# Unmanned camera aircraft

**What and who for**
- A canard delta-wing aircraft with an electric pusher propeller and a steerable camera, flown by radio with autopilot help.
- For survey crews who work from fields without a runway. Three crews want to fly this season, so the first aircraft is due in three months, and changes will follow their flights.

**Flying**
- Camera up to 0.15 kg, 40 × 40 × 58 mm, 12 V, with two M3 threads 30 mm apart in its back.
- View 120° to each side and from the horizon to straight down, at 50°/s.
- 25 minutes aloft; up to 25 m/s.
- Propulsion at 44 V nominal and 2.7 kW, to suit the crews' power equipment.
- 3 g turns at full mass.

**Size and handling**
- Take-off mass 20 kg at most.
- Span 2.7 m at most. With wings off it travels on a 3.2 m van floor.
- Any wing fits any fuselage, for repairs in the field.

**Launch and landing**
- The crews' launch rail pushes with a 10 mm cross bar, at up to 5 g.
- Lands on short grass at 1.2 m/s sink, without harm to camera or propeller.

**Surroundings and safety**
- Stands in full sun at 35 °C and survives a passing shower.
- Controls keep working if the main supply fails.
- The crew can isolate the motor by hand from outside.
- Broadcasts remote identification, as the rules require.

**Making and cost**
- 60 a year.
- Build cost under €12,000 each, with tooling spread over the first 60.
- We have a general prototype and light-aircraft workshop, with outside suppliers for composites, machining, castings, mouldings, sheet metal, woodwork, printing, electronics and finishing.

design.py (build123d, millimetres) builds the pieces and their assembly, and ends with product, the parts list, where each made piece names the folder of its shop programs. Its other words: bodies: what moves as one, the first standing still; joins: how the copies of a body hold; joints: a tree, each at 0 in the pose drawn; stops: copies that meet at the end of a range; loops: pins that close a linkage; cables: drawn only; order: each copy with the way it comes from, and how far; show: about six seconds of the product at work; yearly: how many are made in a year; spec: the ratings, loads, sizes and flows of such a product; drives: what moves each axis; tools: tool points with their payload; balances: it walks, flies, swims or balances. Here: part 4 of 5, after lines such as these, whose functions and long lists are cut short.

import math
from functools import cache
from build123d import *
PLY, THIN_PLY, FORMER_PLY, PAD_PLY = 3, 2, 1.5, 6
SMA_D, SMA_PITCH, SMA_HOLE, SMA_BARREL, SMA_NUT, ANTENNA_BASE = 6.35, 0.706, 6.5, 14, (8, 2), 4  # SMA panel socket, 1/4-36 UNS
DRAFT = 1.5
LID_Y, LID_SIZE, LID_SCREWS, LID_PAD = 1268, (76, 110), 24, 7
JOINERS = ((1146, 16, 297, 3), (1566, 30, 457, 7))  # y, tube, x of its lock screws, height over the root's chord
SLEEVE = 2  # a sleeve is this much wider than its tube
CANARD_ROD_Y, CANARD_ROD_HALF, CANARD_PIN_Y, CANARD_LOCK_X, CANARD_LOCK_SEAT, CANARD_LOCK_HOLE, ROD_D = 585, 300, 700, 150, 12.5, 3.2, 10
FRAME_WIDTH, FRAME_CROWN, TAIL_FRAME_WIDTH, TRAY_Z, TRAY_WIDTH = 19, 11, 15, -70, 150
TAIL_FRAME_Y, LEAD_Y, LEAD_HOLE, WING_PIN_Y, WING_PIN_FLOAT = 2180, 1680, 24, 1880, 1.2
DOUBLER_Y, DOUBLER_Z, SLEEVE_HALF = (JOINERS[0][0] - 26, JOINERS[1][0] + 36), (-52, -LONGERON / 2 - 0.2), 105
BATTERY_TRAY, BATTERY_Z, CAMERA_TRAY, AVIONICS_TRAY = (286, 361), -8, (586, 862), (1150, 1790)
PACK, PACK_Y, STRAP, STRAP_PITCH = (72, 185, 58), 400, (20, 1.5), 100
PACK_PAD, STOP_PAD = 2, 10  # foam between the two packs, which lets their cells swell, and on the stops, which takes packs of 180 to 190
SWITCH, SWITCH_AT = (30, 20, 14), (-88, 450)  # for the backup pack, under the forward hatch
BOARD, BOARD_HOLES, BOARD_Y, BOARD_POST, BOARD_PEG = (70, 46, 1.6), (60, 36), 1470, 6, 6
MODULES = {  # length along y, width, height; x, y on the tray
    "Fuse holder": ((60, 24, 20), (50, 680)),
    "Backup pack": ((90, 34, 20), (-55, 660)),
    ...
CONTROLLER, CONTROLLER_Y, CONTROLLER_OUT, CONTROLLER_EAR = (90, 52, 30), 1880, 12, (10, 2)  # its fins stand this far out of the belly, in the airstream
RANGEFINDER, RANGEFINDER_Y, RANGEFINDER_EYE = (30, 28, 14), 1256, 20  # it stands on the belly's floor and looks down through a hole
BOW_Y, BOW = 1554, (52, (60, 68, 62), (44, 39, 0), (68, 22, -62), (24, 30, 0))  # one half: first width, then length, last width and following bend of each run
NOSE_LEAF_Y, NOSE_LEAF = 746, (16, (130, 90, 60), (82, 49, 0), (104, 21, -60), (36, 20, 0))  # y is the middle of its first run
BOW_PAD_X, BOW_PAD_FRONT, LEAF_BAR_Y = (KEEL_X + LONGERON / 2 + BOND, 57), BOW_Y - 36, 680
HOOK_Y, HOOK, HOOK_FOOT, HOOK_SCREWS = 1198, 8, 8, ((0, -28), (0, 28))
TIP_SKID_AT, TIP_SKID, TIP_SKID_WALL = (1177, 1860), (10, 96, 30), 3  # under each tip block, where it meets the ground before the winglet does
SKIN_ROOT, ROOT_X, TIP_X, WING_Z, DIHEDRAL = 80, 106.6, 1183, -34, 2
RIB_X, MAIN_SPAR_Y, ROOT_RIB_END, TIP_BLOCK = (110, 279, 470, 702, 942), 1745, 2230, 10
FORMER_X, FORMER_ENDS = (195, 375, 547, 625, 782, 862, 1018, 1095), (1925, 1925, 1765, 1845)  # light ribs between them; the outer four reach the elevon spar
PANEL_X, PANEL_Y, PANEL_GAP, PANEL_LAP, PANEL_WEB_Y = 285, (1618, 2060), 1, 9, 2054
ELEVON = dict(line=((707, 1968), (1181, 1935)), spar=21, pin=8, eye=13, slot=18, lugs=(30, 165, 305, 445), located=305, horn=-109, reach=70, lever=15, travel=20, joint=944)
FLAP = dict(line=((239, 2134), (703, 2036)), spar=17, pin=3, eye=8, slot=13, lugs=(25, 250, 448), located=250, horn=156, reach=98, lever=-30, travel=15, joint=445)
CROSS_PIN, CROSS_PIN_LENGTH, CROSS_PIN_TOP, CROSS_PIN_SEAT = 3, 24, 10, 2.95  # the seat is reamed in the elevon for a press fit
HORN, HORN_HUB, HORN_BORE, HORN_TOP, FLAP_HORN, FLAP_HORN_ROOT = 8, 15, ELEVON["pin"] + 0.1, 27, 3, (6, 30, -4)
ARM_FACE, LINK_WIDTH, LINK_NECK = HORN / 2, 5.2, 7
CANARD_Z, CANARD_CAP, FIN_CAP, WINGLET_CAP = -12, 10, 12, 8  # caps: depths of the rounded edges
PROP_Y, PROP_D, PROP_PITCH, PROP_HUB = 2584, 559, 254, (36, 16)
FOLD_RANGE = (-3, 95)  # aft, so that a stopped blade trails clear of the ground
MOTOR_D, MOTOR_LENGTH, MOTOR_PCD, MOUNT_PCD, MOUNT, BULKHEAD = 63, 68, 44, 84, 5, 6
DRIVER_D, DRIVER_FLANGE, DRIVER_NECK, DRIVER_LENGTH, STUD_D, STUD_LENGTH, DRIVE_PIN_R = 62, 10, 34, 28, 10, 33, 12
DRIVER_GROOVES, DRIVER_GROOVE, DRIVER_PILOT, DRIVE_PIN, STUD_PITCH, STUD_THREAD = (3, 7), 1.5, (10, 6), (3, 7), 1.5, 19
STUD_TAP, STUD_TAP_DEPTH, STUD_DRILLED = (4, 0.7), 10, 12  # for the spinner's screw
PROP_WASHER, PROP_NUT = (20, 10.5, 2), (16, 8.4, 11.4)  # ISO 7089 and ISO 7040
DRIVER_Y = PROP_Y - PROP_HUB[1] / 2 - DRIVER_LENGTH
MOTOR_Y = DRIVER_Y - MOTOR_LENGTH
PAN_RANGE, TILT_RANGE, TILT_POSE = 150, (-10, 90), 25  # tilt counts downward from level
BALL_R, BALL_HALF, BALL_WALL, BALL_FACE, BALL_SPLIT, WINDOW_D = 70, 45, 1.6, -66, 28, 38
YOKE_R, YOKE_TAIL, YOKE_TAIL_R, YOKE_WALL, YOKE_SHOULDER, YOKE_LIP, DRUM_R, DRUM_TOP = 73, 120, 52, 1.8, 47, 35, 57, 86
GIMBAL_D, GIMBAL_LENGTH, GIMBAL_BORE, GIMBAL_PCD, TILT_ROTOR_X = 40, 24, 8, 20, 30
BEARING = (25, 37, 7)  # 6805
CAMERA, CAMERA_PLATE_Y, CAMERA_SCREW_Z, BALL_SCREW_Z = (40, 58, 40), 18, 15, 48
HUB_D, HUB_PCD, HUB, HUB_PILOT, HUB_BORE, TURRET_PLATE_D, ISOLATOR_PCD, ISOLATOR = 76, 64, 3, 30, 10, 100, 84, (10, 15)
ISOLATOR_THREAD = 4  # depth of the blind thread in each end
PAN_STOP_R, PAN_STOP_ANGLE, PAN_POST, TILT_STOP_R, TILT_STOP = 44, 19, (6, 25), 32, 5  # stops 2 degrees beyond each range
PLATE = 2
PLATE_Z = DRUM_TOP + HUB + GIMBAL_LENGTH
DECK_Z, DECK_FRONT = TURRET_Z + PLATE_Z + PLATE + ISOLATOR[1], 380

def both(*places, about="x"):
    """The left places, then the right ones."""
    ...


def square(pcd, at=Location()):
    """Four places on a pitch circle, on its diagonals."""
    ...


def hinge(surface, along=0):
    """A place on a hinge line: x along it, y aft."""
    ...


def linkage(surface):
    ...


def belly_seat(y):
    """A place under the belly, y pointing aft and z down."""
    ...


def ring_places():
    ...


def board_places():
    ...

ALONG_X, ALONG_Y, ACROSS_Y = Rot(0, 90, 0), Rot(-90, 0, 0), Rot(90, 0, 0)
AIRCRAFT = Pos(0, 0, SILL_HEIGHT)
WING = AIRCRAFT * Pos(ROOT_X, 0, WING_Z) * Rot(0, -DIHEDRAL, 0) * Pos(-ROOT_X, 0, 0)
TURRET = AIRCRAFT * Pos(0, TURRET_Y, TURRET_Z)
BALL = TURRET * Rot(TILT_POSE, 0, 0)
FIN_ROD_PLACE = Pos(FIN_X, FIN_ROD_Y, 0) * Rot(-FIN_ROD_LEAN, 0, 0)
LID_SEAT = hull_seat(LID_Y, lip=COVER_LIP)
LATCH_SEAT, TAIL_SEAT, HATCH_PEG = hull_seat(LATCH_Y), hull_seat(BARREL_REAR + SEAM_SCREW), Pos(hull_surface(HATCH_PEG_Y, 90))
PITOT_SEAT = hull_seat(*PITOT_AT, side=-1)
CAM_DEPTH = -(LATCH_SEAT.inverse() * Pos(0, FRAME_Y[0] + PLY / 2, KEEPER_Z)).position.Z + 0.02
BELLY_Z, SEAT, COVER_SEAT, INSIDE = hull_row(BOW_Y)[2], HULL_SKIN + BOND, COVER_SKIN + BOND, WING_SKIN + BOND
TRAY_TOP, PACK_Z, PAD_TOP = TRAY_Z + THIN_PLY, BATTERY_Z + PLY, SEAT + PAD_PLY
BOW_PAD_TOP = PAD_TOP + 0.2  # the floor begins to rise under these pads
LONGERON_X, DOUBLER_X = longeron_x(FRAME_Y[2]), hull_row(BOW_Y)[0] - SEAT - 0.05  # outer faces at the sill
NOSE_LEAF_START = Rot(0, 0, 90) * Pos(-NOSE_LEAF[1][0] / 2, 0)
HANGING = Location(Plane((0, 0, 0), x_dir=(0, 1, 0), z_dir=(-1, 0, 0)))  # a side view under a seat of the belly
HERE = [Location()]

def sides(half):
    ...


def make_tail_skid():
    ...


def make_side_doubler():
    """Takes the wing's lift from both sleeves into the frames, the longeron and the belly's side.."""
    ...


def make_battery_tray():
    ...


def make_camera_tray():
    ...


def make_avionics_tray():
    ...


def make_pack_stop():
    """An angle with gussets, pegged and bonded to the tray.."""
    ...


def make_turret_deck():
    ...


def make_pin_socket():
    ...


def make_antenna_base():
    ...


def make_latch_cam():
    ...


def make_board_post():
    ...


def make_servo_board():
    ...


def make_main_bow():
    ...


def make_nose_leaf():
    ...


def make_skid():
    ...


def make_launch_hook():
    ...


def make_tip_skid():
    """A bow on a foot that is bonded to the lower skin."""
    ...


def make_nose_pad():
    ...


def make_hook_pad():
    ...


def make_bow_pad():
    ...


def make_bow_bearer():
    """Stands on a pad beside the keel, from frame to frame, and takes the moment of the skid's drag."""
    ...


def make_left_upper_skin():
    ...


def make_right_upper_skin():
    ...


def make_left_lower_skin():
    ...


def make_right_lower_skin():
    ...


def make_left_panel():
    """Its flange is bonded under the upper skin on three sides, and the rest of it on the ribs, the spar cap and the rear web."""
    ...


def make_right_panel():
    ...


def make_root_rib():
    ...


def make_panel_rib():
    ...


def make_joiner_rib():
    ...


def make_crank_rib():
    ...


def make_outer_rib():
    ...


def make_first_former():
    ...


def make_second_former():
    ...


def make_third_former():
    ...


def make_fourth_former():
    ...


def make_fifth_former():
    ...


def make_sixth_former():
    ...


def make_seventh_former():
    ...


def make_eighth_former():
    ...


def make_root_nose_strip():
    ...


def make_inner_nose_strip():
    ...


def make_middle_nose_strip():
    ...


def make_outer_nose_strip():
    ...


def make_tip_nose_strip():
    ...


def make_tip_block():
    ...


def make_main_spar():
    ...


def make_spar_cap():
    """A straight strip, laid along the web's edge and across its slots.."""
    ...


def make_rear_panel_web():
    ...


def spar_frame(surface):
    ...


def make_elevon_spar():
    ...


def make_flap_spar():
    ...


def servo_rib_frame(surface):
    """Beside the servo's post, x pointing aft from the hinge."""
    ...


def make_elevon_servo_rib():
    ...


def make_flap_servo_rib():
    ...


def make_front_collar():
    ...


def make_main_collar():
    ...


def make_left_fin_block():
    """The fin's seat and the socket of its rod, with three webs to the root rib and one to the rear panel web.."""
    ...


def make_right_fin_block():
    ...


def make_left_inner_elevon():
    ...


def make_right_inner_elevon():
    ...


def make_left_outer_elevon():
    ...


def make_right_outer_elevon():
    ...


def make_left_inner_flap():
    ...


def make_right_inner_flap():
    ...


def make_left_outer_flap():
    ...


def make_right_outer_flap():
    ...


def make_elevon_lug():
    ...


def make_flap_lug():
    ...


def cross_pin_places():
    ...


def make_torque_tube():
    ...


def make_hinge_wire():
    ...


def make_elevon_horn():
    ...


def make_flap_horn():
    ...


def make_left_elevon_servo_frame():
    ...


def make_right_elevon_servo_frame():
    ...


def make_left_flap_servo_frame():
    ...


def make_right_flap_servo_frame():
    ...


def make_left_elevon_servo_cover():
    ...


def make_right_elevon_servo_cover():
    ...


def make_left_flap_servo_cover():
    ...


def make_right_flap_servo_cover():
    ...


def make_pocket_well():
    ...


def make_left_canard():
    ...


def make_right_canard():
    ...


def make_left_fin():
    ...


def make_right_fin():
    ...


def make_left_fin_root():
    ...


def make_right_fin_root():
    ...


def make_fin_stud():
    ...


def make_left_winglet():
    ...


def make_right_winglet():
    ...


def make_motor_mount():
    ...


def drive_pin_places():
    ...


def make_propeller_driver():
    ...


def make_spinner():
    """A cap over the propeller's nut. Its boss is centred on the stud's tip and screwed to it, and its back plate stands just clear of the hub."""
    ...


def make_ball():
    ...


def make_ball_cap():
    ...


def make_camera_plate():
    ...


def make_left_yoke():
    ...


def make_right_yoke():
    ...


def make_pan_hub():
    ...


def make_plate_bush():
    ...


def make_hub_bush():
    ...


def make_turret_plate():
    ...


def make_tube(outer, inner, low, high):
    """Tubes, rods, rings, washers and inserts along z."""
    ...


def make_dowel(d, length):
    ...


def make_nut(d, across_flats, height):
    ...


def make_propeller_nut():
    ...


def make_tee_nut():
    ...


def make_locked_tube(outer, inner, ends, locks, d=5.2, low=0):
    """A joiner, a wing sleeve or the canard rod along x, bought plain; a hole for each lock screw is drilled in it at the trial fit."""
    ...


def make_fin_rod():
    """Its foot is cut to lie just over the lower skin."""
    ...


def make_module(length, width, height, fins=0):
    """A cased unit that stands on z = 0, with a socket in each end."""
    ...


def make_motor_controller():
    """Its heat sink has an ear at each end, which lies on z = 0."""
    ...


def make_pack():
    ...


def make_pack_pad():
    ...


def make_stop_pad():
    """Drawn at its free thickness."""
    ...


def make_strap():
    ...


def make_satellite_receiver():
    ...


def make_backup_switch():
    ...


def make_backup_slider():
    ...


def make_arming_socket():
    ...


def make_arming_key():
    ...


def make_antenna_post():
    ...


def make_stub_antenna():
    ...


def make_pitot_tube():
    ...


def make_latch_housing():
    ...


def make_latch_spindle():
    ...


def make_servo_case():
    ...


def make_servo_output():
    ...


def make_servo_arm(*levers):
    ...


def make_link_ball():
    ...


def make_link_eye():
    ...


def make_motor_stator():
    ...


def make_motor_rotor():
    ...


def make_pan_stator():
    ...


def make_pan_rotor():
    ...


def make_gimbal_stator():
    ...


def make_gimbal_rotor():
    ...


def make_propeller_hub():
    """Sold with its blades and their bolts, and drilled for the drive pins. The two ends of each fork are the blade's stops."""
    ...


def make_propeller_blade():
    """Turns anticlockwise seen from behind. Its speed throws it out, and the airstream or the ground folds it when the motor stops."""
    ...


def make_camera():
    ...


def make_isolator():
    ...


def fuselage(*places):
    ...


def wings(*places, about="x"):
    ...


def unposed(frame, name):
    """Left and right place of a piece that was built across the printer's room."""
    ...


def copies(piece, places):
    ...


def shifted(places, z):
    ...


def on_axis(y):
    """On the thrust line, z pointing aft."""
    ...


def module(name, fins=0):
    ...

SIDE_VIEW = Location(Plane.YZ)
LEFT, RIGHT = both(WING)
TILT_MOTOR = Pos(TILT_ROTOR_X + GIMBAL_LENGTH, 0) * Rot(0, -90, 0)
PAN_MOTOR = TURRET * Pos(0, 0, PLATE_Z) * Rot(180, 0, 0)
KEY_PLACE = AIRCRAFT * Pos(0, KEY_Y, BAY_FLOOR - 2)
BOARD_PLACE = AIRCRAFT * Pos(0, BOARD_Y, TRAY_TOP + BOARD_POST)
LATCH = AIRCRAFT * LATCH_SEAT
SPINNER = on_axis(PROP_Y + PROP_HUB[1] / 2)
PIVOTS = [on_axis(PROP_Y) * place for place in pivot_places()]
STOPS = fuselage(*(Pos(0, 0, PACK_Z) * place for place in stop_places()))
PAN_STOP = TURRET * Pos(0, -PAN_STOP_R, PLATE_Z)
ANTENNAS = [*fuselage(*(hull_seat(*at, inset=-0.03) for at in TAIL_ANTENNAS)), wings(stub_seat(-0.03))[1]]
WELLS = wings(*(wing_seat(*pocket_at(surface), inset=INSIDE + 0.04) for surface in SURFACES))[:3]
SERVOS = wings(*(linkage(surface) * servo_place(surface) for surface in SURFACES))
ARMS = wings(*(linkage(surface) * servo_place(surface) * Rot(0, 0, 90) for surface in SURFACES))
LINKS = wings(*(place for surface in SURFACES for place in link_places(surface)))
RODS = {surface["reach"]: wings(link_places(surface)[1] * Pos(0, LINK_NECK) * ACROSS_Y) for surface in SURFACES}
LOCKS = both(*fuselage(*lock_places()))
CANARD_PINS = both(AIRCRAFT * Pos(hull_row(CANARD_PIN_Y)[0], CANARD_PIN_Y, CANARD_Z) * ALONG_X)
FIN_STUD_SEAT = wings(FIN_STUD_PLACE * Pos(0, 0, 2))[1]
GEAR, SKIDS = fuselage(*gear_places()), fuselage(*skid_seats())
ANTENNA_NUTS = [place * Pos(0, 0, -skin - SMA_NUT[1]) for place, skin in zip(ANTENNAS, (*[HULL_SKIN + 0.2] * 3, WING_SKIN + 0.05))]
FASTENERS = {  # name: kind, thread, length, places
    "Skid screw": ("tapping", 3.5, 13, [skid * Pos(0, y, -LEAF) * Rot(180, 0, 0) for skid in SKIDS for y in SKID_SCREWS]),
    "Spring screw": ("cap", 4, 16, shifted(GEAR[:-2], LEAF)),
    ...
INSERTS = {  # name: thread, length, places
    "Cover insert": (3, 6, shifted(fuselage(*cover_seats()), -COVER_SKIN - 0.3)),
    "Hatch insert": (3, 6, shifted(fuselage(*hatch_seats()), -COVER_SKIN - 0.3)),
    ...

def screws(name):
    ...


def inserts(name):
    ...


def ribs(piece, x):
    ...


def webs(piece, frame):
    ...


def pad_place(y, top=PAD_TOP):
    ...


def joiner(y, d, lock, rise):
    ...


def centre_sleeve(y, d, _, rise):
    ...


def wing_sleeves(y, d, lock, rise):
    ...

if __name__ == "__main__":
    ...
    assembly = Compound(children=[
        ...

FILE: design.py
        *copies(make_side_doubler(), both(AIRCRAFT * Pos(DOUBLER_X - PLY / 2, 0) * Rot(0, DRAFT, 0) * SIDE_VIEW, about="z")),  # Side doubler
        AIRCRAFT * Pos(0, 0, BATTERY_Z + PLY / 2) * make_battery_tray(),  # Battery tray-1
        AIRCRAFT * Pos(0, 0, TRAY_Z + THIN_PLY / 2) * make_camera_tray(),  # Camera tray-1
        AIRCRAFT * Pos(0, 0, TRAY_Z + THIN_PLY / 2) * make_avionics_tray(),  # Avionics tray-1
        *copies(make_pack_stop(), STOPS),  # Pack stop
        AIRCRAFT * Pos(0, 0, DECK_Z + PLY / 2) * make_turret_deck(),  # Turret deck-1
        AIRCRAFT * belly_seat(BOW_Y) * make_main_bow(),  # Main bow-1
        AIRCRAFT * belly_seat(NOSE_LEAF_Y) * NOSE_LEAF_START * make_nose_leaf(),  # Nose leaf-1
        *copies(make_skid(), [skid * HANGING for skid in SKIDS]),  # Skid
        AIRCRAFT * belly_seat(HOOK_Y) * HANGING * make_launch_hook(),  # Launch hook-1
        *copies(make_bow_pad(), both(pad_place(BOW_Y, BOW_PAD_TOP), about="z")),  # Bow pad
        pad_place(NOSE_LEAF_Y) * make_nose_pad(),  # Nose pad-1
        pad_place(HOOK_Y) * make_hook_pad(),  # Hook pad-1
        *copies(make_bow_bearer(), both(AIRCRAFT * Pos(BOW_PAD_X[0] + PLY / 2, 0) * SIDE_VIEW, about="z")),  # Bow bearer
        AIRCRAFT * make_tail_skid(),  # Tail skid-1
        AIRCRAFT * HATCH_PEG * Pos(0, 0, -10) * make_dowel(4, 10),  # Hatch peg-1
        LATCH * Pos(0, 0, -0.5) * make_latch_housing(),  # Latch housing-1
        LATCH * Pos(0, 0, -0.5) * make_latch_spindle(),  # Latch spindle-1
        LATCH * Pos(0, 0, -CAM_DEPTH - PLATE / 2) * make_latch_cam(),  # Latch cam-1
        LATCH * Pos(0, 0, -CAM_DEPTH - PLATE - 0.8) * make_tube(9, 4.3, 0, 0.8),  # Cam washer-1
        *copies(make_nut(16, 24, 8), [LATCH * Pos(0, 0, -12), KEY_PLACE * Pos(0, 0, 2)]),  # Panel nut

        *copies(make_pack(), both(AIRCRAFT * Pos((PACK[0] + PACK_PAD) / 2, PACK_Y, PACK_Z))),  # Main pack
        AIRCRAFT * Pos(0, PACK_Y, PACK_Z) * make_pack_pad(),  # Pack pad-1
        *copies(make_stop_pad(), STOPS),  # Stop pad
        *copies(make_strap(), fuselage(*(Pos(0, PACK_Y + y, PACK_Z) for y in sides(STRAP_PITCH / 2)))),  # Pack strap
        module("Fuse holder"),  # Fuse holder-1
        module("Backup pack"),  # Backup pack-1
        AIRCRAFT * Pos(*SWITCH_AT, PACK_Z) * make_backup_switch(),  # Backup switch-1
        AIRCRAFT * Pos(*SWITCH_AT, PACK_Z) * make_backup_slider(),  # Backup slider-1
        module("Camera regulator"),  # Camera regulator-1
        module("Video radio", 4),  # Video radio-1
        module("Airspeed sensor"),  # Airspeed sensor-1
        module("Identity module"),  # Identity module-1
        module("Autopilot"),  # Autopilot-1
        module("Control receiver"),  # Control receiver-1
        module("Telemetry radio"),  # Telemetry radio-1
        module("Power module"),  # Power module-1
        AIRCRAFT * belly_seat(CONTROLLER_Y) * make_motor_controller(),  # Motor controller-1
        module("Gimbal controller"),  # Gimbal controller-1
        module("Left wing connector"),  # Left wing connector-1
        module("Right wing connector"),  # Right wing connector-1
        BOARD_PLACE * make_servo_board(),  # Servo board-1
        *copies(make_board_post(), [BOARD_PLACE * place * Pos(0, 0, -BOARD_POST) for place in board_places()]),  # Board post
        AIRCRAFT * LID_SEAT * Pos(0, 0, -LID_PAD) * make_satellite_receiver(),  # Satellite receiver-1
        AIRCRAFT * belly_seat(RANGEFINDER_Y) * Pos(0, 0, -SEAT) * Rot(180, 0, 0) * make_module(*RANGEFINDER),  # Rangefinder-1
        KEY_PLACE * make_arming_socket(),  # Arming socket-1
        KEY_PLACE * make_arming_key(),  # Arming key-1
        AIRCRAFT * PITOT_SEAT * make_pitot_tube(),  # Pitot tube-1
        *copies(make_antenna_base(), ANTENNAS),  # Antenna base
        *copies(make_antenna_post(), shifted(ANTENNAS[:3], ANTENNA_BASE)),  # Antenna post
        ANTENNAS[3] * Pos(0, 0, ANTENNA_BASE) * make_stub_antenna(),  # Stub antenna-1
        *copies(make_nut(SMA_D, *SMA_NUT), ANTENNA_NUTS),  # Antenna nut

        on_axis(MOTOR_Y - MOUNT / 2) * make_motor_mount(),  # Motor mount-1
        *copies(make_tee_nut(), [*square(MOUNT_PCD, on_axis(MOTOR_Y - MOUNT - BULKHEAD)), *shifted(GEAR[:4], -BOW_PAD_TOP), *shifted(GEAR[4:], -PAD_TOP)]),  # Tee nut
        on_axis(MOTOR_Y) * make_motor_stator(),  # Motor stator-1
        on_axis(MOTOR_Y) * make_motor_rotor(),  # Motor rotor-1
        on_axis(DRIVER_Y) * make_propeller_driver(),  # Propeller driver-1
        *copies(make_dowel(DRIVE_PIN[0], 10), [on_axis(DRIVER_Y) * place * Pos(0, 0, -5) for place in drive_pin_places()]),  # Drive pin
        on_axis(PROP_Y) * make_propeller_hub(),  # Propeller hub-1
        *copies(make_propeller_blade(), PIVOTS),  # Propeller blade
        SPINNER * make_tube(*PROP_WASHER[:2], 0, PROP_WASHER[2]),  # Propeller washer-1
        SPINNER * Pos(0, 0, PROP_WASHER[2]) * make_propeller_nut(),  # Propeller nut-1
        SPINNER * make_spinner(),  # Spinner-1

        BALL * make_ball(),  # Ball-1
        BALL * make_ball_cap(),  # Ball cap-1
        BALL * Pos(0, BALL_FACE) * ALONG_Y * make_tube(WINDOW_D, 0, 0, 2),  # Window-1
        BALL * make_camera(),  # Camera-1
        BALL * Pos(0, CAMERA_PLATE_Y + PLATE / 2) * ACROSS_Y * make_camera_plate(),  # Camera plate-1
        BALL * Pos(0, CAMERA_PLATE_Y + PLATE) * ALONG_Y * Rot(0, 0, 90) * make_module(18, 18, 7),  # Inertial sensor-1
        BALL * Pos(-BALL_HALF, 0) * ALONG_X * make_tube(BEARING[1], 29.3, 0, BEARING[2]),  # Bearing outer ring-1
        TURRET * Pos(-BALL_HALF, 0) * ALONG_X * make_tube(28.8, BEARING[0], 0, BEARING[2]),  # Bearing inner ring-1
        PAN_MOTOR * make_pan_stator(),  # Pan stator-1
        PAN_MOTOR * make_pan_rotor(),  # Pan rotor-1
        TURRET * TILT_MOTOR * make_gimbal_stator(),  # Gimbal stator-1
        BALL * TILT_MOTOR * make_gimbal_rotor(),  # Gimbal rotor-1
        TURRET * make_left_yoke(),  # Left yoke-1
        TURRET * make_right_yoke(),  # Right yoke-1
        TURRET * Pos(0, 0, DRUM_TOP) * make_pan_hub(),  # Pan hub-1
        TURRET * Pos(0, 0, PLATE_Z + PLATE / 2) * make_turret_plate(),  # Turret plate-1
        PAN_STOP * make_tube(PAN_POST[0], 3, -PAN_POST[1], 0),  # Pan stop-1
        TURRET * Pos(0, 0, PLATE_Z + PLATE) * make_plate_bush(),  # Plate bush-1
        TURRET * Pos(0, 0, DRUM_TOP - HUB) * Rot(180, 0, 0) * make_hub_bush(),  # Hub bush-1
        *copies(make_isolator(), square(ISOLATOR_PCD, TURRET * Pos(0, 0, PLATE_Z + PLATE))),  # Isolator

        joiner(*JOINERS[0]),  # Front joiner-1
        joiner(*JOINERS[1]),  # Main joiner-1
        centre_sleeve(*JOINERS[0]),  # Front centre sleeve-1
        centre_sleeve(*JOINERS[1]),  # Main centre sleeve-1
        *wing_sleeves(*JOINERS[0]),  # Front wing sleeve
        *wing_sleeves(*JOINERS[1]),  # Main wing sleeve
        *copies(make_front_collar(), LOCKS[::2]),  # Front collar
        *copies(make_main_collar(), LOCKS[1::2]),  # Main collar
        *copies(make_tube(8, 0, 90, 290), both(AIRCRAFT * Pos(0, WING_PIN_Y, WING_Z + JOINERS[0][3]) * ALONG_X)),  # Wing pin
        LEFT * make_left_upper_skin(),  # Left upper skin-1
        RIGHT * make_right_upper_skin(),  # Right upper skin-1
        LEFT * make_left_lower_skin(),  # Left lower skin-1
        RIGHT * make_right_lower_skin(),  # Right lower skin-1
        unposed(WING, "panel")[0] * make_left_panel(),  # Left panel-1
        unposed(WING, "panel")[1] * make_right_panel(),  # Right panel-1
        *ribs(make_root_rib(), RIB_X[0]),  # Root rib
        *ribs(make_panel_rib(), RIB_X[1]),  # Panel rib
        *ribs(make_joiner_rib(), RIB_X[2]),  # Joiner rib
        *ribs(make_crank_rib(), RIB_X[3]),  # Crank rib
        *ribs(make_outer_rib(), RIB_X[4]),  # Outer rib
        *ribs(make_first_former(), FORMER_X[0]),  # First former
        *ribs(make_second_former(), FORMER_X[1]),  # Second former
        *ribs(make_third_former(), FORMER_X[2]),  # Third former
        *ribs(make_fourth_former(), FORMER_X[3]),  # Fourth former
        *ribs(make_fifth_former(), FORMER_X[4]),  # Fifth former
        *ribs(make_sixth_former(), FORMER_X[5]),  # Sixth former
        *ribs(make_seventh_former(), FORMER_X[6]),  # Seventh former
        *ribs(make_eighth_former(), FORMER_X[7]),  # Eighth former
        *copies(make_root_nose_strip(), both(WING, about="z")),  # Root nose strip
        *copies(make_inner_nose_strip(), both(WING, about="z")),  # Inner nose strip
        *copies(make_middle_nose_strip(), both(WING, about="z")),  # Middle nose strip
        *copies(make_outer_nose_strip(), both(WING, about="z")),  # Outer nose strip
        *copies(make_tip_nose_strip(), both(WING, about="z")),  # Tip nose strip
        *ribs(make_tip_block(), TIP_X - TIP_BLOCK / 2),  # Tip block
        *ribs(make_tip_skid(), TIP_SKID_AT[0]),  # Tip skid
        *webs(make_main_spar(), Pos(0, MAIN_SPAR_Y)),  # Main spar
        *copies(make_spar_cap(), wings(*(Pos(0, MAIN_SPAR_Y) * Rot(turn, 0, 0) for turn in (90, -90)), about="z")),  # Spar cap
        *webs(make_rear_panel_web(), Pos(0, PANEL_WEB_Y)),  # Rear panel web
        *webs(make_elevon_spar(), spar_frame(ELEVON)),  # Elevon spar
        *webs(make_flap_spar(), spar_frame(FLAP)),  # Flap spar
        *webs(make_elevon_servo_rib(), servo_rib_frame(ELEVON)),  # Elevon servo rib
        *webs(make_flap_servo_rib(), servo_rib_frame(FLAP)),  # Flap servo rib
        LEFT * make_left_fin_block(),  # Left fin block-1
        RIGHT * make_right_fin_block(),  # Right fin block-1
        *copies(make_pocket_well(), WELLS),  # Pocket well

        LEFT * make_left_inner_elevon(),  # Left inner elevon-1
        RIGHT * make_right_inner_elevon(),  # Right inner elevon-1
        LEFT * make_left_outer_elevon(),  # Left outer elevon-1
        RIGHT * make_right_outer_elevon(),  # Right outer elevon-1
        LEFT * make_left_inner_flap(),  # Left inner flap-1
        RIGHT * make_right_inner_flap(),  # Right inner flap-1
        LEFT * make_left_outer_flap(),  # Left outer flap-1
        RIGHT * make_right_outer_flap(),  # Right outer flap-1
        *copies(make_elevon_lug(), wings(*(hinge(ELEVON, s) for s in ELEVON["lugs"]))),  # Elevon lug
        *copies(make_flap_lug(), wings(*(hinge(FLAP, s) for s in FLAP["lugs"]))),  # Flap lug
        *copies(make_torque_tube(), wings(hinge(ELEVON), about="z")),  # Torque tube
        *copies(make_hinge_wire(), wings(hinge(FLAP), about="z")),  # Hinge wire
        *copies(make_dowel(CROSS_PIN, CROSS_PIN_LENGTH), shifted(wings(*(hinge(ELEVON) * place for place in cross_pin_places())), CROSS_PIN_TOP - CROSS_PIN_LENGTH)),  # Cross pin
        *copies(make_elevon_horn(), wings(linkage(ELEVON) * SIDE_VIEW, about="z")),  # Elevon horn
        *copies(make_flap_horn(), wings(linkage(FLAP) * Pos(ARM_FACE - FLAP_HORN / 2, 0) * SIDE_VIEW, about="z")),  # Flap horn
        LEFT * linkage(ELEVON) * make_left_elevon_servo_frame(),  # Left elevon servo frame-1
        wings(linkage(ELEVON))[1] * make_right_elevon_servo_frame(),  # Right elevon servo frame-1
        LEFT * linkage(FLAP) * make_left_flap_servo_frame(),  # Left flap servo frame-1
        wings(linkage(FLAP))[1] * make_right_flap_servo_frame(),  # Right flap servo frame-1
        LEFT * linkage(ELEVON) * make_left_elevon_servo_cover(),  # Left elevon servo cover-1
        wings(linkage(ELEVON))[1] * make_right_elevon_servo_cover(),  # Right elevon servo cover-1
        LEFT * linkage(FLAP) * make_left_flap_servo_cover(),  # Left flap servo cover-1
        wings(linkage(FLAP))[1] * make_right_flap_servo_cover(),  # Right flap servo cover-1
        *copies(make_servo_case(), SERVOS),  # Servo case
        *copies(make_servo_output(), SERVOS),  # Servo output
        *copies(make_servo_arm(ELEVON["lever"]), ARMS[::2]),  # Short arm
        ARMS[1] * make_servo_arm(FLAP["lever"], -FLAP["lever"]),  # Double arm-1
        ARMS[3] * make_servo_arm(FLAP["lever"]),  # Long arm-1
        *copies(make_link_ball(), LINKS),  # Link ball
        *copies(make_link_eye(), LINKS),  # Link eye
        *copies(make_nut(3, 5.5, 2.4), [link * Pos(0, LINK_NECK + 10) * ALONG_Y * Rot(0, 0, 30) for link in LINKS]),  # Link nut
        *copies(make_tube(3, 0, 2 * LINK_NECK - ELEVON["reach"], 0), RODS[ELEVON["reach"]]),  # Elevon pushrod
        *copies(make_tube(3, 0, 2 * LINK_NECK - FLAP["reach"], 0), RODS[FLAP["reach"]]),  # Flap pushrod

        AIRCRAFT * make_left_canard(),  # Left canard-1
        AIRCRAFT * make_right_canard(),  # Right canard-1

        AIRCRAFT * Pos(0, CANARD_ROD_Y, CANARD_Z) * make_locked_tube(ROD_D, ROD_D - 3, sides(CANARD_ROD_HALF), sides(CANARD_LOCK_X), CANARD_LOCK_HOLE, -ROD_D),  # Canard rod-1
        AIRCRAFT * Pos(0, CANARD_ROD_Y, CANARD_Z) * ALONG_X * make_tube(ROD_D + SLEEVE, ROD_D + 0.15, *sides(SLEEVE_HALF)),  # Canard sleeve-1
        *copies(make_dowel(5, 30), shifted(CANARD_PINS, -15)),  # Canard pin
        *copies(make_pin_socket(), shifted([CANARD_PINS[0], CANARD_PINS[1] * Rot(0, 0, 180)], -SEAT - 0.3)),  # Pin socket
        unposed(WING, "fin root")[0] * make_left_fin_root(),  # Left fin root-1
        unposed(WING, "fin root")[1] * make_right_fin_root(),  # Right fin root-1
        LEFT * make_left_fin(),  # Left fin-1
        RIGHT * make_right_fin(),  # Right fin-1
        *copies(make_fin_rod(), wings(FIN_ROD_PLACE)),  # Fin rod
        FIN_STUD_SEAT * make_fin_stud(),  # Fin stud-1
        unposed(WING, "winglet")[0] * make_left_winglet(),  # Left winglet-1
        unposed(WING, "winglet")[1] * make_right_winglet(),  # Right winglet-1

        *screws("Skid screw"),  # Skid screw
        *screws("Spring screw"),  # Spring screw
        *screws("Hook screw"),  # Hook screw
        *screws("Cover screw"),  # Cover screw
        *screws("Hatch screw"),  # Hatch screw
        *screws("Tail screw"),  # Tail screw
        *screws("Ring screw"),  # Ring screw
        *screws("Lid screw"),  # Lid screw
        *screws("Cam screw"),  # Cam screw
        *screws("Board screw"),  # Board screw
        *screws("Controller screw"),  # Controller screw
        *screws("Motor screw"),  # Motor screw
        *screws("Mount screw"),  # Mount screw
        *screws("Driver screw"),  # Driver screw
        *screws("Spinner screw"),  # Spinner screw
        *screws("Camera screw"),  # Camera screw
        *screws("Cap screw"),  # Cap screw
        *screws("Tilt rotor screw"),  # Tilt rotor screw
        *screws("Tilt stator screw"),  # Tilt stator screw
        *screws("Yoke screw"),  # Yoke screw
        *screws("Hub screw"),  # Hub screw
        *screws("Pan rotor screw"),  # Pan rotor screw
        *screws("Pan stator screw"),  # Pan stator screw
        *screws("Pan stop screw"),  # Pan stop screw
        *screws("Isolator screw"),  # Isolator screw
        *screws("Deck screw"),  # Deck screw
        *screws("Servo screw"),  # Servo screw
        *screws("Arm screw"),  # Arm screw
        *screws("Link screw"),  # Link screw
        *screws("Service screw"),  # Service screw
        *screws("Keeper screw"),  # Keeper screw
        *screws("Front lock screw"),  # Front lock screw
        *screws("Main lock screw"),  # Main lock screw
        *screws("Canard lock screw"),  # Canard lock screw
        *screws("Rear fin screw"),  # Rear fin screw
        *screws("Winglet screw"),  # Winglet screw
        *inserts("Cover insert"),  # Cover insert
        *inserts("Hatch insert"),  # Hatch insert
        *inserts("Tail insert"),  # Tail insert
        *inserts("Board insert"),  # Board insert
        *inserts("Controller insert"),  # Controller insert
        *inserts("Ball insert"),  # Ball insert
        *inserts("Yoke insert"),  # Yoke insert
        *inserts("Hub insert"),  # Hub insert
        *inserts("Collar insert"),  # Collar insert
        *inserts("Keeper insert"),  # Keeper insert
        *inserts("Canard insert"),  # Canard insert
        *inserts("Fin insert"),  # Fin insert
        *inserts("Winglet insert"),  # Winglet insert
    ])


# ======== The product


def made(material, finish, *names):
    return {name: {"folder": name.lower().replace(" ", "_"), "material": material, "finish": finish} for name in names}


def handed(*names):
    return [f"{hand} {name}" for name in names for hand in ("Left", "Right")]


def bought(what, finish, material, grams, **more):
    return {"bought": what, "finish": finish, "material": material, "grams": grams, **more}


def tapped(d, pitch, places, low, high, male=False):
    return [{"male": male, "d": d, "pitch": pitch, "from": point(place * Pos(0, 0, high)), "to": point(place * Pos(0, 0, low))} for place in places]


def point(place):
    return [round(v, 3) for v in place.position]


def way(place, x=0, y=0, z=0):
    """A direction of a place's frame."""
    return [round(v, 5) for v in (place * Pos(x, y, z)).position - place.position]


def numbers(name, *ks):
    return [f"{name}-{k}" for k in ks]


def share_of(name, side, count):
    """The copies of a piece on the left (0) or the right (1)."""
    return numbers(name, *range(side * count + 1, (side + 1) * count + 1))


def put(names, direction=None, travel=40):
    return {"put": [names] if isinstance(names, str) else list(names), **({"from": list(direction), "travel": travel} if direction else {})}


def fasten(name, *ks):
    """A step for each screw or insert, along its own axis."""
    *_, length, places = FASTENERS.get(name) or INSERTS[name]
    return [put(f"{name}-{k}", way(places[k - 1], z=1), length + 3) for k in ks or range(1, len(places) + 1)]


def group(name, parts, direction, travel):
    return [{"group": name, "steps": parts}, put("@" + name, direction, travel)]


def joined(how, first, *others):
    return [[first, other, how] for other in others]


UP, DOWN, FORE, AFT, PORT, STARBOARD = (0, 0, 1), (0, 0, -1), (0, -1, 0), (0, 1, 0), (1, 0, 0), (-1, 0, 0)
WHITE, BLACK, CARBON = "white paint", "black plastic", "#1b1b1d plastic"
STANDARDS = {"cap": "ISO4762 M", "button": "ISO7380 M", "set": "ISO4026 M", "tapping": "TAPPING "}
SERVO_UNIT = "digital servo 40 x 20 x 38, 7.4 V, 3 N m and 2.2 A at stall, steel gears, magnetic sensor"
MOTOR_UNIT = "brushless outrunner motor 63 x 68, 190 Kv, 44 V 2.7 kW, on two shielded bearings, with Hall index sensor"
PAN_UNIT = "gimbal motor 56 x 24, 12 V 2 A, 0.3 N m, hollow shaft, two preloaded bearings, absolute encoder"
GIMBAL_UNIT = "gimbal motor 40 x 24, 12 V 1 A, hollow shaft, two preloaded bearings, absolute encoder"
LATCH_UNIT = "quarter-turn cam latch M16 with sprung detent"
KEY_UNIT = "anti-spark panel arming switch 60 V 100 A with pull-out key"
SWITCH_UNIT = "receiver slide switch 12 V 10 A with detent and charging socket"
PROPELLER_UNIT = "left-hand folding carbon pusher propeller 22 x 10"
LINK_UNIT = "ball link M3"
FORMERS = [f"{place} former" for place in ("First", "Second", "Third", "Fourth", "Fifth", "Sixth", "Seventh", "Eighth")]
NOSE_STRIPS = [f"{place} nose strip" for place in ("Root", "Inner", "Middle", "Outer", "Tip")]
SMA_THREAD = tapped(SMA_D, SMA_PITCH, HERE, -SMA_BARREL, 0, True)

pieces = {
    **made("ABS", WHITE, "Belly shell", "Forward cover", "Main cover", "Upper tail cone", "Lower tail cone", *handed("upper skin", "lower skin")),
    **made("PA12", WHITE, "Nose", "Forward hatch", "Satellite lid", "Intake barrel", "Side strake", "Ball", "Ball cap",
           *handed("panel", "canard", "fin root", "fin", "winglet", "inner elevon", "outer elevon", "inner flap", "outer flap", "yoke", "elevon servo cover", "flap servo cover")),
    **made("PA12", BLACK, "Front saddle", "Rear saddle", "Cover tongue", "Bay liner", "Tail ring", "Spinner", "Pack stop", "Antenna base", "Pocket well", "Board post", "Plate bush", "Hub bush", "Pin socket", "Front collar", "Main collar",
           *handed("elevon servo frame", "flap servo frame")),
    **made("PA12", "white plastic", "Tail skid", "Tip skid", "Tip block", "Elevon lug", "Flap lug", "Front seam strip", "Rear seam strip", *NOSE_STRIPS, *handed("fin block")),
    **made("plywood", "plywood", "Latch frame", "Canard frame", "Centre frame", "Front joiner frame", "Joiner frame", "Rear frame", "Tail frame", "Floor bar", "Side doubler", "Motor bulkhead",
           "Leaf bar", "Pack frame", "Side stringer", "Battery tray", "Camera tray", "Avionics tray", "Bow pad", "Nose pad", "Hook pad", "Bow bearer", "Turret deck",
           "Root rib", "Panel rib", "Joiner rib", "Crank rib", "Outer rib", *FORMERS, "Elevon servo rib", "Flap servo rib", "Main spar", "Rear panel web", "Elevon spar", "Flap spar"),
    **made("aluminium 6061-T6", "aluminium", "Motor mount", "Propeller driver", "Elevon horn", "Flap horn", "Fin stud", "Pan hub", "Turret plate", "Camera plate", "Launch hook"),
    **made("aluminium 7075-T6", "aluminium", "Torque tube", "Hinge wire", "Main bow", "Nose leaf"),
    **made("stainless steel 304", "stainless steel", "Latch cam"),
    **made("HDPE", "white plastic", "Skid"),
    **made("FR4", "green", "Servo board"),
    **{name: {"bought": f"{STANDARDS[kind]}{d}x{length}", "finish": "stainless steel"} for name, (kind, d, length, _) in FASTENERS.items()},
    **{name: {"bought": f"INSERT M{d}x{length}"} for name, (d, length, _) in INSERTS.items()},
    "Hatch peg": {"bought": "ISO2338 4x10"},
    "Drive pin": {"bought": "ISO2338 3x10"},
    "Cross pin": {"bought": f"ISO2338 {CROSS_PIN}x{CROSS_PIN_LENGTH}"},
    "Canard pin": {"bought": "ISO2338 5x30"},
    "Cam washer": {"bought": "ISO7089 M4"},
    "Propeller washer": {"bought": f"ISO7089 M{STUD_D}"},
    "Propeller nut": {"bought": f"ISO7040 M{STUD_D}"},
    "Link nut": {"bought": "ISO4032 M3"},
    "Panel nut": {"bought": "ISO4035 M16x1"},
    "Elevon pushrod": {"bought": f"ROD M3x{ELEVON['reach'] - 2 * LINK_NECK}"},
    "Flap pushrod": {"bought": f"ROD M3x{FLAP['reach'] - 2 * LINK_NECK}"},
    "Bearing outer ring": {"bought": "BEARING 6805"},
    "Bearing inner ring": {"bought": "BEARING 6805"},
    "Tee nut": bought("tee nut M4", "zinc steel", "steel", 2, threads=tapped(4, 0.7, HERE, -1, 5.5)),
    **dict.fromkeys(("Longeron", "Keel"), bought("square carbon tube 8 x 8, wall 0.5", CARBON, "carbon fibre", 38)),
    "Drain tube": bought("PVC tube 6 x 4 x 155", "clear", "PVC", 3),
    "Spar cap": bought("pultruded carbon strip 8 x 1", CARBON, "carbon fibre", 13),
    "Front joiner": bought("carbon wing joiner tube 16 x 14 x 634", CARBON, "carbon fibre", 46),
    "Main joiner": bought("carbon wing joiner tube 30 x 28 x 954", CARBON, "carbon fibre", 134),
    "Front centre sleeve": bought("glass-fibre joiner sleeve 16 x 210", "#c9c59a plastic", "glass fibre", 18),
    "Main centre sleeve": bought("glass-fibre joiner sleeve 30 x 210", "#c9c59a plastic", "glass fibre", 34),
    "Front wing sleeve": bought("glass-fibre joiner sleeve 16 x 209", "#c9c59a plastic", "glass fibre", 18),
    "Main wing sleeve": bought("glass-fibre joiner sleeve 30 x 369", "#c9c59a plastic", "glass fibre", 60),
    "Canard sleeve": bought("glass-fibre joiner sleeve 10 x 210", "#c9c59a plastic", "glass fibre", 12),
    "Canard rod": bought("wrapped carbon tube 10 x 7 x 600", CARBON, "carbon fibre", 37),
    "Fin rod": bought("wrapped carbon tube 10 x 7 x 215", CARBON, "carbon fibre", 13),
    "Wing pin": bought("carbon rod 8 x 200", CARBON, "carbon fibre", 16),
    "Latch housing": bought(LATCH_UNIT, "aluminium", "aluminium", 27, threads=tapped(16, 1, HERE, -15, 0, True)),
    "Latch spindle": bought(LATCH_UNIT, "stainless steel", "stainless steel", 30, threads=tapped(4, 0.7, [Pos(0, 0, 0.5 - CAM_DEPTH)], -PLATE, 8)),
    "Main pack": bought("lithium polymer battery 6S 22.2 V 12 Ah 15 C with protection board, thermistor and keyed socket", "#22428a plastic", "battery", 1520),
    "Pack pad": bought("self-adhesive battery foam 2", "black rubber", "foam", 2),
    "Stop pad": bought("self-adhesive battery foam 10", "black rubber", "foam", 2),
    "Pack strap": bought("hook-and-loop battery strap 20", "black fabric", "fabric", 9, flexible=True),
    "Backup pack": bought("lithium polymer battery 2S 7.4 V 2.2 Ah with protection board and thermistor", "#22428a plastic", "battery", 115),
    "Backup switch": bought(SWITCH_UNIT, BLACK, "plastic", 11),
    "Backup slider": bought(SWITCH_UNIT, BLACK, "plastic", 1),
    "Fuse holder": bought("fuse holder with MIDI fuse 80 A 58 V", BLACK, "plastic", 40),
    "Power module": bought("power module 60 V 90 A with current sensor, 8 V 10 A regulator and fused 3 A outlet", BLACK, "plastic", 65),
    "Motor controller": bought("brushless motor controller 12S 100 A, potted, with flanged heat sink, capacitor pack, current limit and propeller parking", "aluminium", "aluminium", 185),
    "Camera regulator": bought("filtered regulator 60 V to 12 V 6 A", BLACK, "plastic", 24),
    "Video radio": bought("video transmitter 12 V 6 W", "aluminium", "aluminium", 55),
    "Telemetry radio": bought("telemetry radio 5 V 1 W", BLACK, "plastic", 24),
    "Control receiver": bought("radio control receiver 5 V 0.3 W", BLACK, "plastic", 15),
    "Identity module": bought("remote identification module 5 V 0.3 W", BLACK, "plastic", 12),
    "Airspeed sensor": bought("airspeed sensor 5 V", BLACK, "plastic", 7),
    "Rangefinder": bought("laser rangefinder 5 V 0.5 W, 50 m", BLACK, "plastic", 12),
    "Autopilot": bought("autopilot 5 V 2.5 W with damped inertial sensors and barometer", "#d8742a plastic", "plastic", 75),
    "Satellite receiver": bought("satellite receiver with compass 5 V", BLACK, "plastic", 33, threads=tapped(2.5, 0.45, square(LID_SCREWS), -6, 0)),
    "Gimbal controller": bought("two-axis gimbal controller 12 V 5 A", BLACK, "plastic", 20),
    "Left wing connector": bought("locking connector pair, 6 poles, key A, 8 V 5 A", BLACK, "plastic", 8),
    "Right wing connector": bought("locking connector pair, 8 poles, key B, 8 V 5 A", "grey plastic", "plastic", 10),
    "Inertial sensor": bought("gimbal inertial sensor 5 V", BLACK, "plastic", 3),
    "Arming socket": bought(KEY_UNIT, BLACK, "plastic", 48, threads=tapped(16, 1, HERE, 0, 13, True)),
    "Arming key": bought(KEY_UNIT, "blackened steel", "plastic", 16),
    "Pitot tube": bought("pitot-static tube with adhesive foot", "aluminium", "aluminium", 5),
    "Antenna post": bought("short SMA antenna with panel socket", "stainless steel", "brass", 9, threads=SMA_THREAD),
    "Stub antenna": bought("rubber SMA stub antenna with panel socket", BLACK, "plastic", 7, threads=SMA_THREAD),
    "Antenna nut": bought("SMA panel nut 1/4-36", "brass", "brass", 0.5, threads=tapped(SMA_D, SMA_PITCH, HERE, 0, SMA_NUT[1])),
    "Motor stator": bought(MOTOR_UNIT, "black paint", "steel", 470, threads=tapped(4, 0.7, square(MOTOR_PCD), 0, 8)),
    "Motor rotor": bought(MOTOR_UNIT, "blackened steel", "steel", 290, threads=tapped(4, 0.7, square(MOTOR_PCD), MOTOR_LENGTH - 6.5, MOTOR_LENGTH)),
    "Propeller hub": bought(PROPELLER_UNIT, "black paint", "aluminium", 70),
    "Propeller blade": bought(PROPELLER_UNIT, BLACK, "carbon fibre", 40),
    "Pan stator": bought(PAN_UNIT, "black paint", "steel", 95, threads=tapped(3, 0.5, square(GIMBAL_PCD), 0, 8)),
    "Pan rotor": bought(PAN_UNIT, "black paint", "steel", 70, threads=tapped(3, 0.5, square(GIMBAL_PCD), GIMBAL_LENGTH - 6.5, GIMBAL_LENGTH)),
    "Gimbal stator": bought(GIMBAL_UNIT, "black paint", "steel", 48, threads=tapped(3, 0.5, square(GIMBAL_PCD), 0, 8)),
    "Gimbal rotor": bought(GIMBAL_UNIT, "black paint", "steel", 36, threads=tapped(3, 0.5, square(GIMBAL_PCD), GIMBAL_LENGTH - 6.5, GIMBAL_LENGTH)),
    "Camera": bought("zoom block camera 12 V 3 W", BLACK, "plastic", 130,
                     threads=tapped(3, 0.5, [Pos(0, CAMERA_PLATE_Y, z) * ALONG_Y for z in sides(CAMERA_SCREW_Z)], -6, 0)),
    "Window": bought("coated glass window 38 x 2", "black glass", "glass", 6),
    "Pan stop": bought("round spacer 6 x 25, tapped M3", "aluminium", "aluminium", 2, threads=tapped(3, 0.5, HERE, -PAN_POST[1], 0)),
    "Isolator": bought("vibration isolator 10 x 15, M3 x 4 both ends", "black rubber", "rubber", 3,
                       threads=tapped(3, 0.5, [Pos(0, 0, z) for z in (0, ISOLATOR[1] - ISOLATOR_THREAD)], 0, ISOLATOR_THREAD)),
    "Servo case": bought(SERVO_UNIT, BLACK, "aluminium", 66),
    "Servo output": bought(SERVO_UNIT, "steel", "steel", 4, threads=tapped(3, 0.5, HERE, -10, -3)),
    "Short arm": bought("servo arm 25T, 15 mm", "aluminium", "aluminium", 2, threads=tapped(3, 0.5, [Pos(0, ELEVON["lever"])], -3.5, 0)),
    "Long arm": bought("servo arm 25T, 30 mm", "aluminium", "aluminium", 3, threads=tapped(3, 0.5, [Pos(0, FLAP["lever"])], -3.5, 0)),
    "Double arm": bought("double servo arm 25T, 30 mm", "aluminium", "aluminium", 5, threads=tapped(3, 0.5, [Pos(0, y) for y in sides(FLAP["lever"])], -3.5, 0)),
    "Link ball": bought(LINK_UNIT, "steel", "steel", 1),
    "Link eye": bought(LINK_UNIT, "aluminium", "aluminium", 1, threads=tapped(3, 0.5, [ALONG_Y], LINK_NECK - 1, LINK_NECK + 10)),
}
STUD_END = [Pos(0, 0, DRIVER_LENGTH + STUD_LENGTH)]
pieces["Propeller driver"]["threads"] = tapped(STUD_D, STUD_PITCH, STUD_END, -STUD_THREAD, 0, True) + tapped(*STUD_TAP, STUD_END, -STUD_TAP_DEPTH, 0)
pieces["Motor mount"]["threads"] = tapped(3, 0.5, ring_places(), *sides(MOUNT / 2))

HOOPS = ["Latch frame-1", "Canard frame-1", "Centre frame-1", "Front joiner frame-1", "Joiner frame-1", "Rear frame-1"]
LONGERONS, KEELS, DOUBLERS, STRINGERS, BEARERS, BLADES = (share_of(name, 0, 2) for name in ("Longeron", "Keel", "Side doubler", "Side stringer", "Bow bearer", "Propeller blade"))
FLOOR_BARS, SEAM_STRIPS = share_of("Floor bar", 0, 3), [f"{end} seam strip-{k}" for end in ("Front", "Rear") for k in (1, 2)]
PADS = {"Bow pad-1": (7, 8), "Bow pad-2": (5, 6), "Nose pad-1": (9, 10, 11), "Hook pad-1": (12, 13)}  # and their tee nuts
bodies = {
    "airframe": [],
    "propeller": ["Motor rotor-1", "Propeller driver-1", "Propeller hub-1", "Propeller washer-1", "Propeller nut-1", "Spinner-1", "Spinner screw-1", *share_of("Drive pin", 0, 2), *share_of("Driver screw", 0, 4)],
    "first blade": BLADES[:1],
    "second blade": BLADES[1:],
    "yoke": ["Left yoke-1", "Right yoke-1", "Pan hub-1", "Hub bush-1", "Pan rotor-1", "Gimbal stator-1", "Bearing inner ring-1", *share_of("Yoke screw", 0, 3), *share_of("Yoke insert", 0, 3),
             *(copy for name in ("Hub screw", "Hub insert", "Pan rotor screw", "Tilt stator screw") for copy in share_of(name, 0, 4))],
    "ball": ["Ball-1", "Ball cap-1", "Window-1", "Camera-1", "Camera plate-1", "Inertial sensor-1", "Gimbal rotor-1", "Bearing outer ring-1", *share_of("Tilt rotor screw", 0, 4),
             *(copy for name in ("Camera screw", "Cap screw", "Ball insert") for copy in share_of(name, 0, 2))],
    "latch": ["Latch spindle-1", "Latch cam-1", "Cam washer-1", "Cam screw-1"],
}
FOLDS = "first blade", "second blade"
joints = [
    {"name": "propeller", "type": "hinge", "on": "airframe", "moves": "propeller", "at": point(on_axis(MOTOR_Y + MOTOR_LENGTH / 2)), "axis": AFT},
    *({"name": name, "type": "hinge", "on": "propeller", "moves": name, "at": point(pivot), "axis": way(pivot, y=-1), "range": list(FOLD_RANGE), "holds_by": "load"} for name, pivot in zip(FOLDS, PIVOTS)),
    {"name": "pan", "type": "hinge", "on": "airframe", "moves": "yoke", "at": point(PAN_MOTOR * Pos(0, 0, 10)), "axis": UP, "range": list(sides(PAN_RANGE))},
    {"name": "tilt", "type": "hinge", "on": "yoke", "moves": "ball", "at": point(TURRET), "axis": PORT, "range": [angle - TILT_POSE for angle in TILT_RANGE]},
    {"name": "latch", "type": "hinge", "on": "airframe", "moves": "latch", "at": point(LATCH), "axis": way(LATCH, z=1), "range": [0, 90], "holds_by": ["Latch housing-1", "Latch spindle-1"]},
]
stops = [{"joint": name, "at": angle, "between": [blade, "Propeller hub-1"]} for name, blade in zip(FOLDS, BLADES) for angle in FOLD_RANGE]
drives = [
    {"joint": "propeller", "by": ["Motor stator-1", "Motor rotor-1"], "rated": 3.0, "peak": 4.0, "speed": 7500 * 6, "brake": False},
    {"joint": "pan", "by": ["Pan stator-1", "Pan rotor-1"], "rated": 0.3, "peak": 0.5, "speed": 60, "brake": False},
    {"joint": "tilt", "by": ["Gimbal stator-1", "Gimbal rotor-1"], "rated": 0.1, "peak": 0.15, "speed": 60, "brake": False},
]
loops = []
# "glue" under a unit on a tray is foam tape, and in an elevon horn a retaining compound that lets go when warmed
# "press" on an insert is heat-set with its knurl, on a tee nut its prongs, and on a servo arm its spline and screw
# Screws in metal threads go in with thread locker, which is not listed
# Each piece is painted by itself with its bond faces masked; the filling of bonded seams is left out
joins = [
    *joined("glue", "Belly shell-1", *HOOPS, "Pack frame-1", "Leaf bar-1", *FLOOR_BARS, *LONGERONS, *KEELS, *DOUBLERS, *STRINGERS, *BEARERS, *PADS, "Nose-1", "Intake barrel-1", "Turret deck-1", "Battery tray-1", "Pin socket-1", "Pin socket-2", "Rangefinder-1"),
    *(join for longeron in LONGERONS for join in joined("glue", longeron, *HOOPS, "Front saddle-1", "Rear saddle-1", "Intake barrel-1", "Upper tail cone-1", "Tail frame-1")),
    *(join for keel in KEELS for join in joined("glue", keel, *HOOPS, "Leaf bar-1", *FLOOR_BARS, "Nose pad-1", "Hook pad-1", "Intake barrel-1", "Lower tail cone-1", "Tail frame-1")),
    *(join for doubler, longeron in zip(DOUBLERS, LONGERONS) for join in joined("glue", doubler, longeron, *HOOPS[3:5], "Front centre sleeve-1", "Main centre sleeve-1")),
    *(join for stringer in STRINGERS for join in joined("glue", stringer, *HOOPS)),
    *joined("glue", "Forward cover-1", *share_of("Cover tongue", 0, 4)), *joined("glue", "Main cover-1", *share_of("Cover tongue", 1, 4)),
    *(join for pad, bearer, keel in zip(("Bow pad-2", "Bow pad-1"), BEARERS, KEELS) for join in (*joined("glue", pad, bearer, keel, HOOPS[4]), *joined("glue", bearer, keel, *HOOPS[3:5]))),
    *joined("glue", "Nose pad-1", "Leaf bar-1", HOOPS[2]), ["Hook pad-1", HOOPS[3], "glue"], *joined("glue", FLOOR_BARS[0], HOOPS[2], FLOOR_BARS[1]), [FLOOR_BARS[2], HOOPS[4], "glue"],
    *(join for pad, nuts in PADS.items() for join in joined("press", pad, *numbers("Tee nut", *nuts))),
    *joined("glue", "Battery tray-1", "Latch frame-1", "Pack frame-1", "Pack stop-1", "Pack stop-2", "Backup switch-1"), *([f"Pack stop-{k}", f"Stop pad-{k}", "glue"] for k in (1, 2)),
    *joined("glue", "Camera tray-1", *HOOPS[1:3], "Leaf bar-1", *FLOOR_BARS[:2], *(f"{name}-1" for name, (_, (_, y)) in MODULES.items() if y < CAMERA_TRAY[1])),
    *joined("glue", "Avionics tray-1", *HOOPS[3:], FLOOR_BARS[2], *BEARERS, *share_of("Board post", 0, 4), *(f"{name}-1" for name, (_, (_, y)) in MODULES.items() if y > CAMERA_TRAY[1])),
    ["Turret deck-1", "Latch frame-1", "glue"], ["Main pack-1", "Pack pad-1", "glue"],
    *joined("glue", "Lower tail cone-1", "Intake barrel-1", "Tail frame-1", "Motor bulkhead-1", *SEAM_STRIPS, "Upper tail cone-1", "Tail skid-1"),
    *joined("glue", "Upper tail cone-1", "Intake barrel-1", "Tail frame-1", "Motor bulkhead-1", *SEAM_STRIPS, "Side strake-1", *share_of("Antenna base", 0, 3)),
    *joined("press", "Motor bulkhead-1", *share_of("Tee nut", 0, 4)),
    *joined("press", "Intake barrel-1", "Cover insert-4", "Tail insert-1", *share_of("Controller insert", 0, 2)), *joined("glue", "Drain tube-1", "Bay liner-1", "Intake barrel-1"),
    ["Front saddle-1", "Cover insert-1", "press"], ["Front saddle-1", "Hatch peg-1", "glue"],
    *joined("press", "Rear saddle-1", "Cover insert-2", "Cover insert-3"),
    *joined("press", "Propeller driver-1", "Drive pin-1", "Drive pin-2"),
    *([f"Board post-{k}", f"Board insert-{k}", "press"] for k in (1, 2, 3, 4)),
    *joined("press", "Ball-1", "Ball insert-1", "Ball insert-2"),
    *joined("press", "Left yoke-1", "Hub insert-1", "Hub insert-4"),
    *joined("press", "Right yoke-1", "Hub insert-2", "Hub insert-3", *share_of("Yoke insert", 0, 3)),
    *joined("glue", "Ball-1", "Window-1", "Bearing outer ring-1"),
    *(join for strap in ("Pack strap-1", "Pack strap-2") for join in joined("tie", strap, "Battery tray-1", "Main pack-1", "Main pack-2")),
    ["Antenna base-4", "Right upper skin-1", "glue"], ["Right fin root-1", "Fin stud-1", "glue"],
    *joined("press", "Nose-1", *share_of("Hatch insert", 0, 3)), ["Nose-1", "Pitot tube-1", "glue"], ["Main cover-1", "Satellite lid-1", "glue"], ["Intake barrel-1", "Bay liner-1", "glue"],
    # The sleeves of fuselage and wings are bonded with both joiners in them, held in one jig, so that any wing fits any fuselage
    *(join for sleeve, k in (("Canard sleeve-1", 1), ("Front centre sleeve-1", 3), ("Main centre sleeve-1", 4)) for join in joined("glue", sleeve, HOOPS[k], "Belly shell-1")),
    ["Turret plate-1", "Plate bush-1", "glue"], ["Pan hub-1", "Hub bush-1", "glue"], ["Camera plate-1", "Inertial sensor-1", "glue"], ["Right yoke-1", "Bearing inner ring-1", "glue"],
    ["Arming socket-1", "Arming key-1", "press"],  # the key is a plug that the socket's sprung contacts grip
]
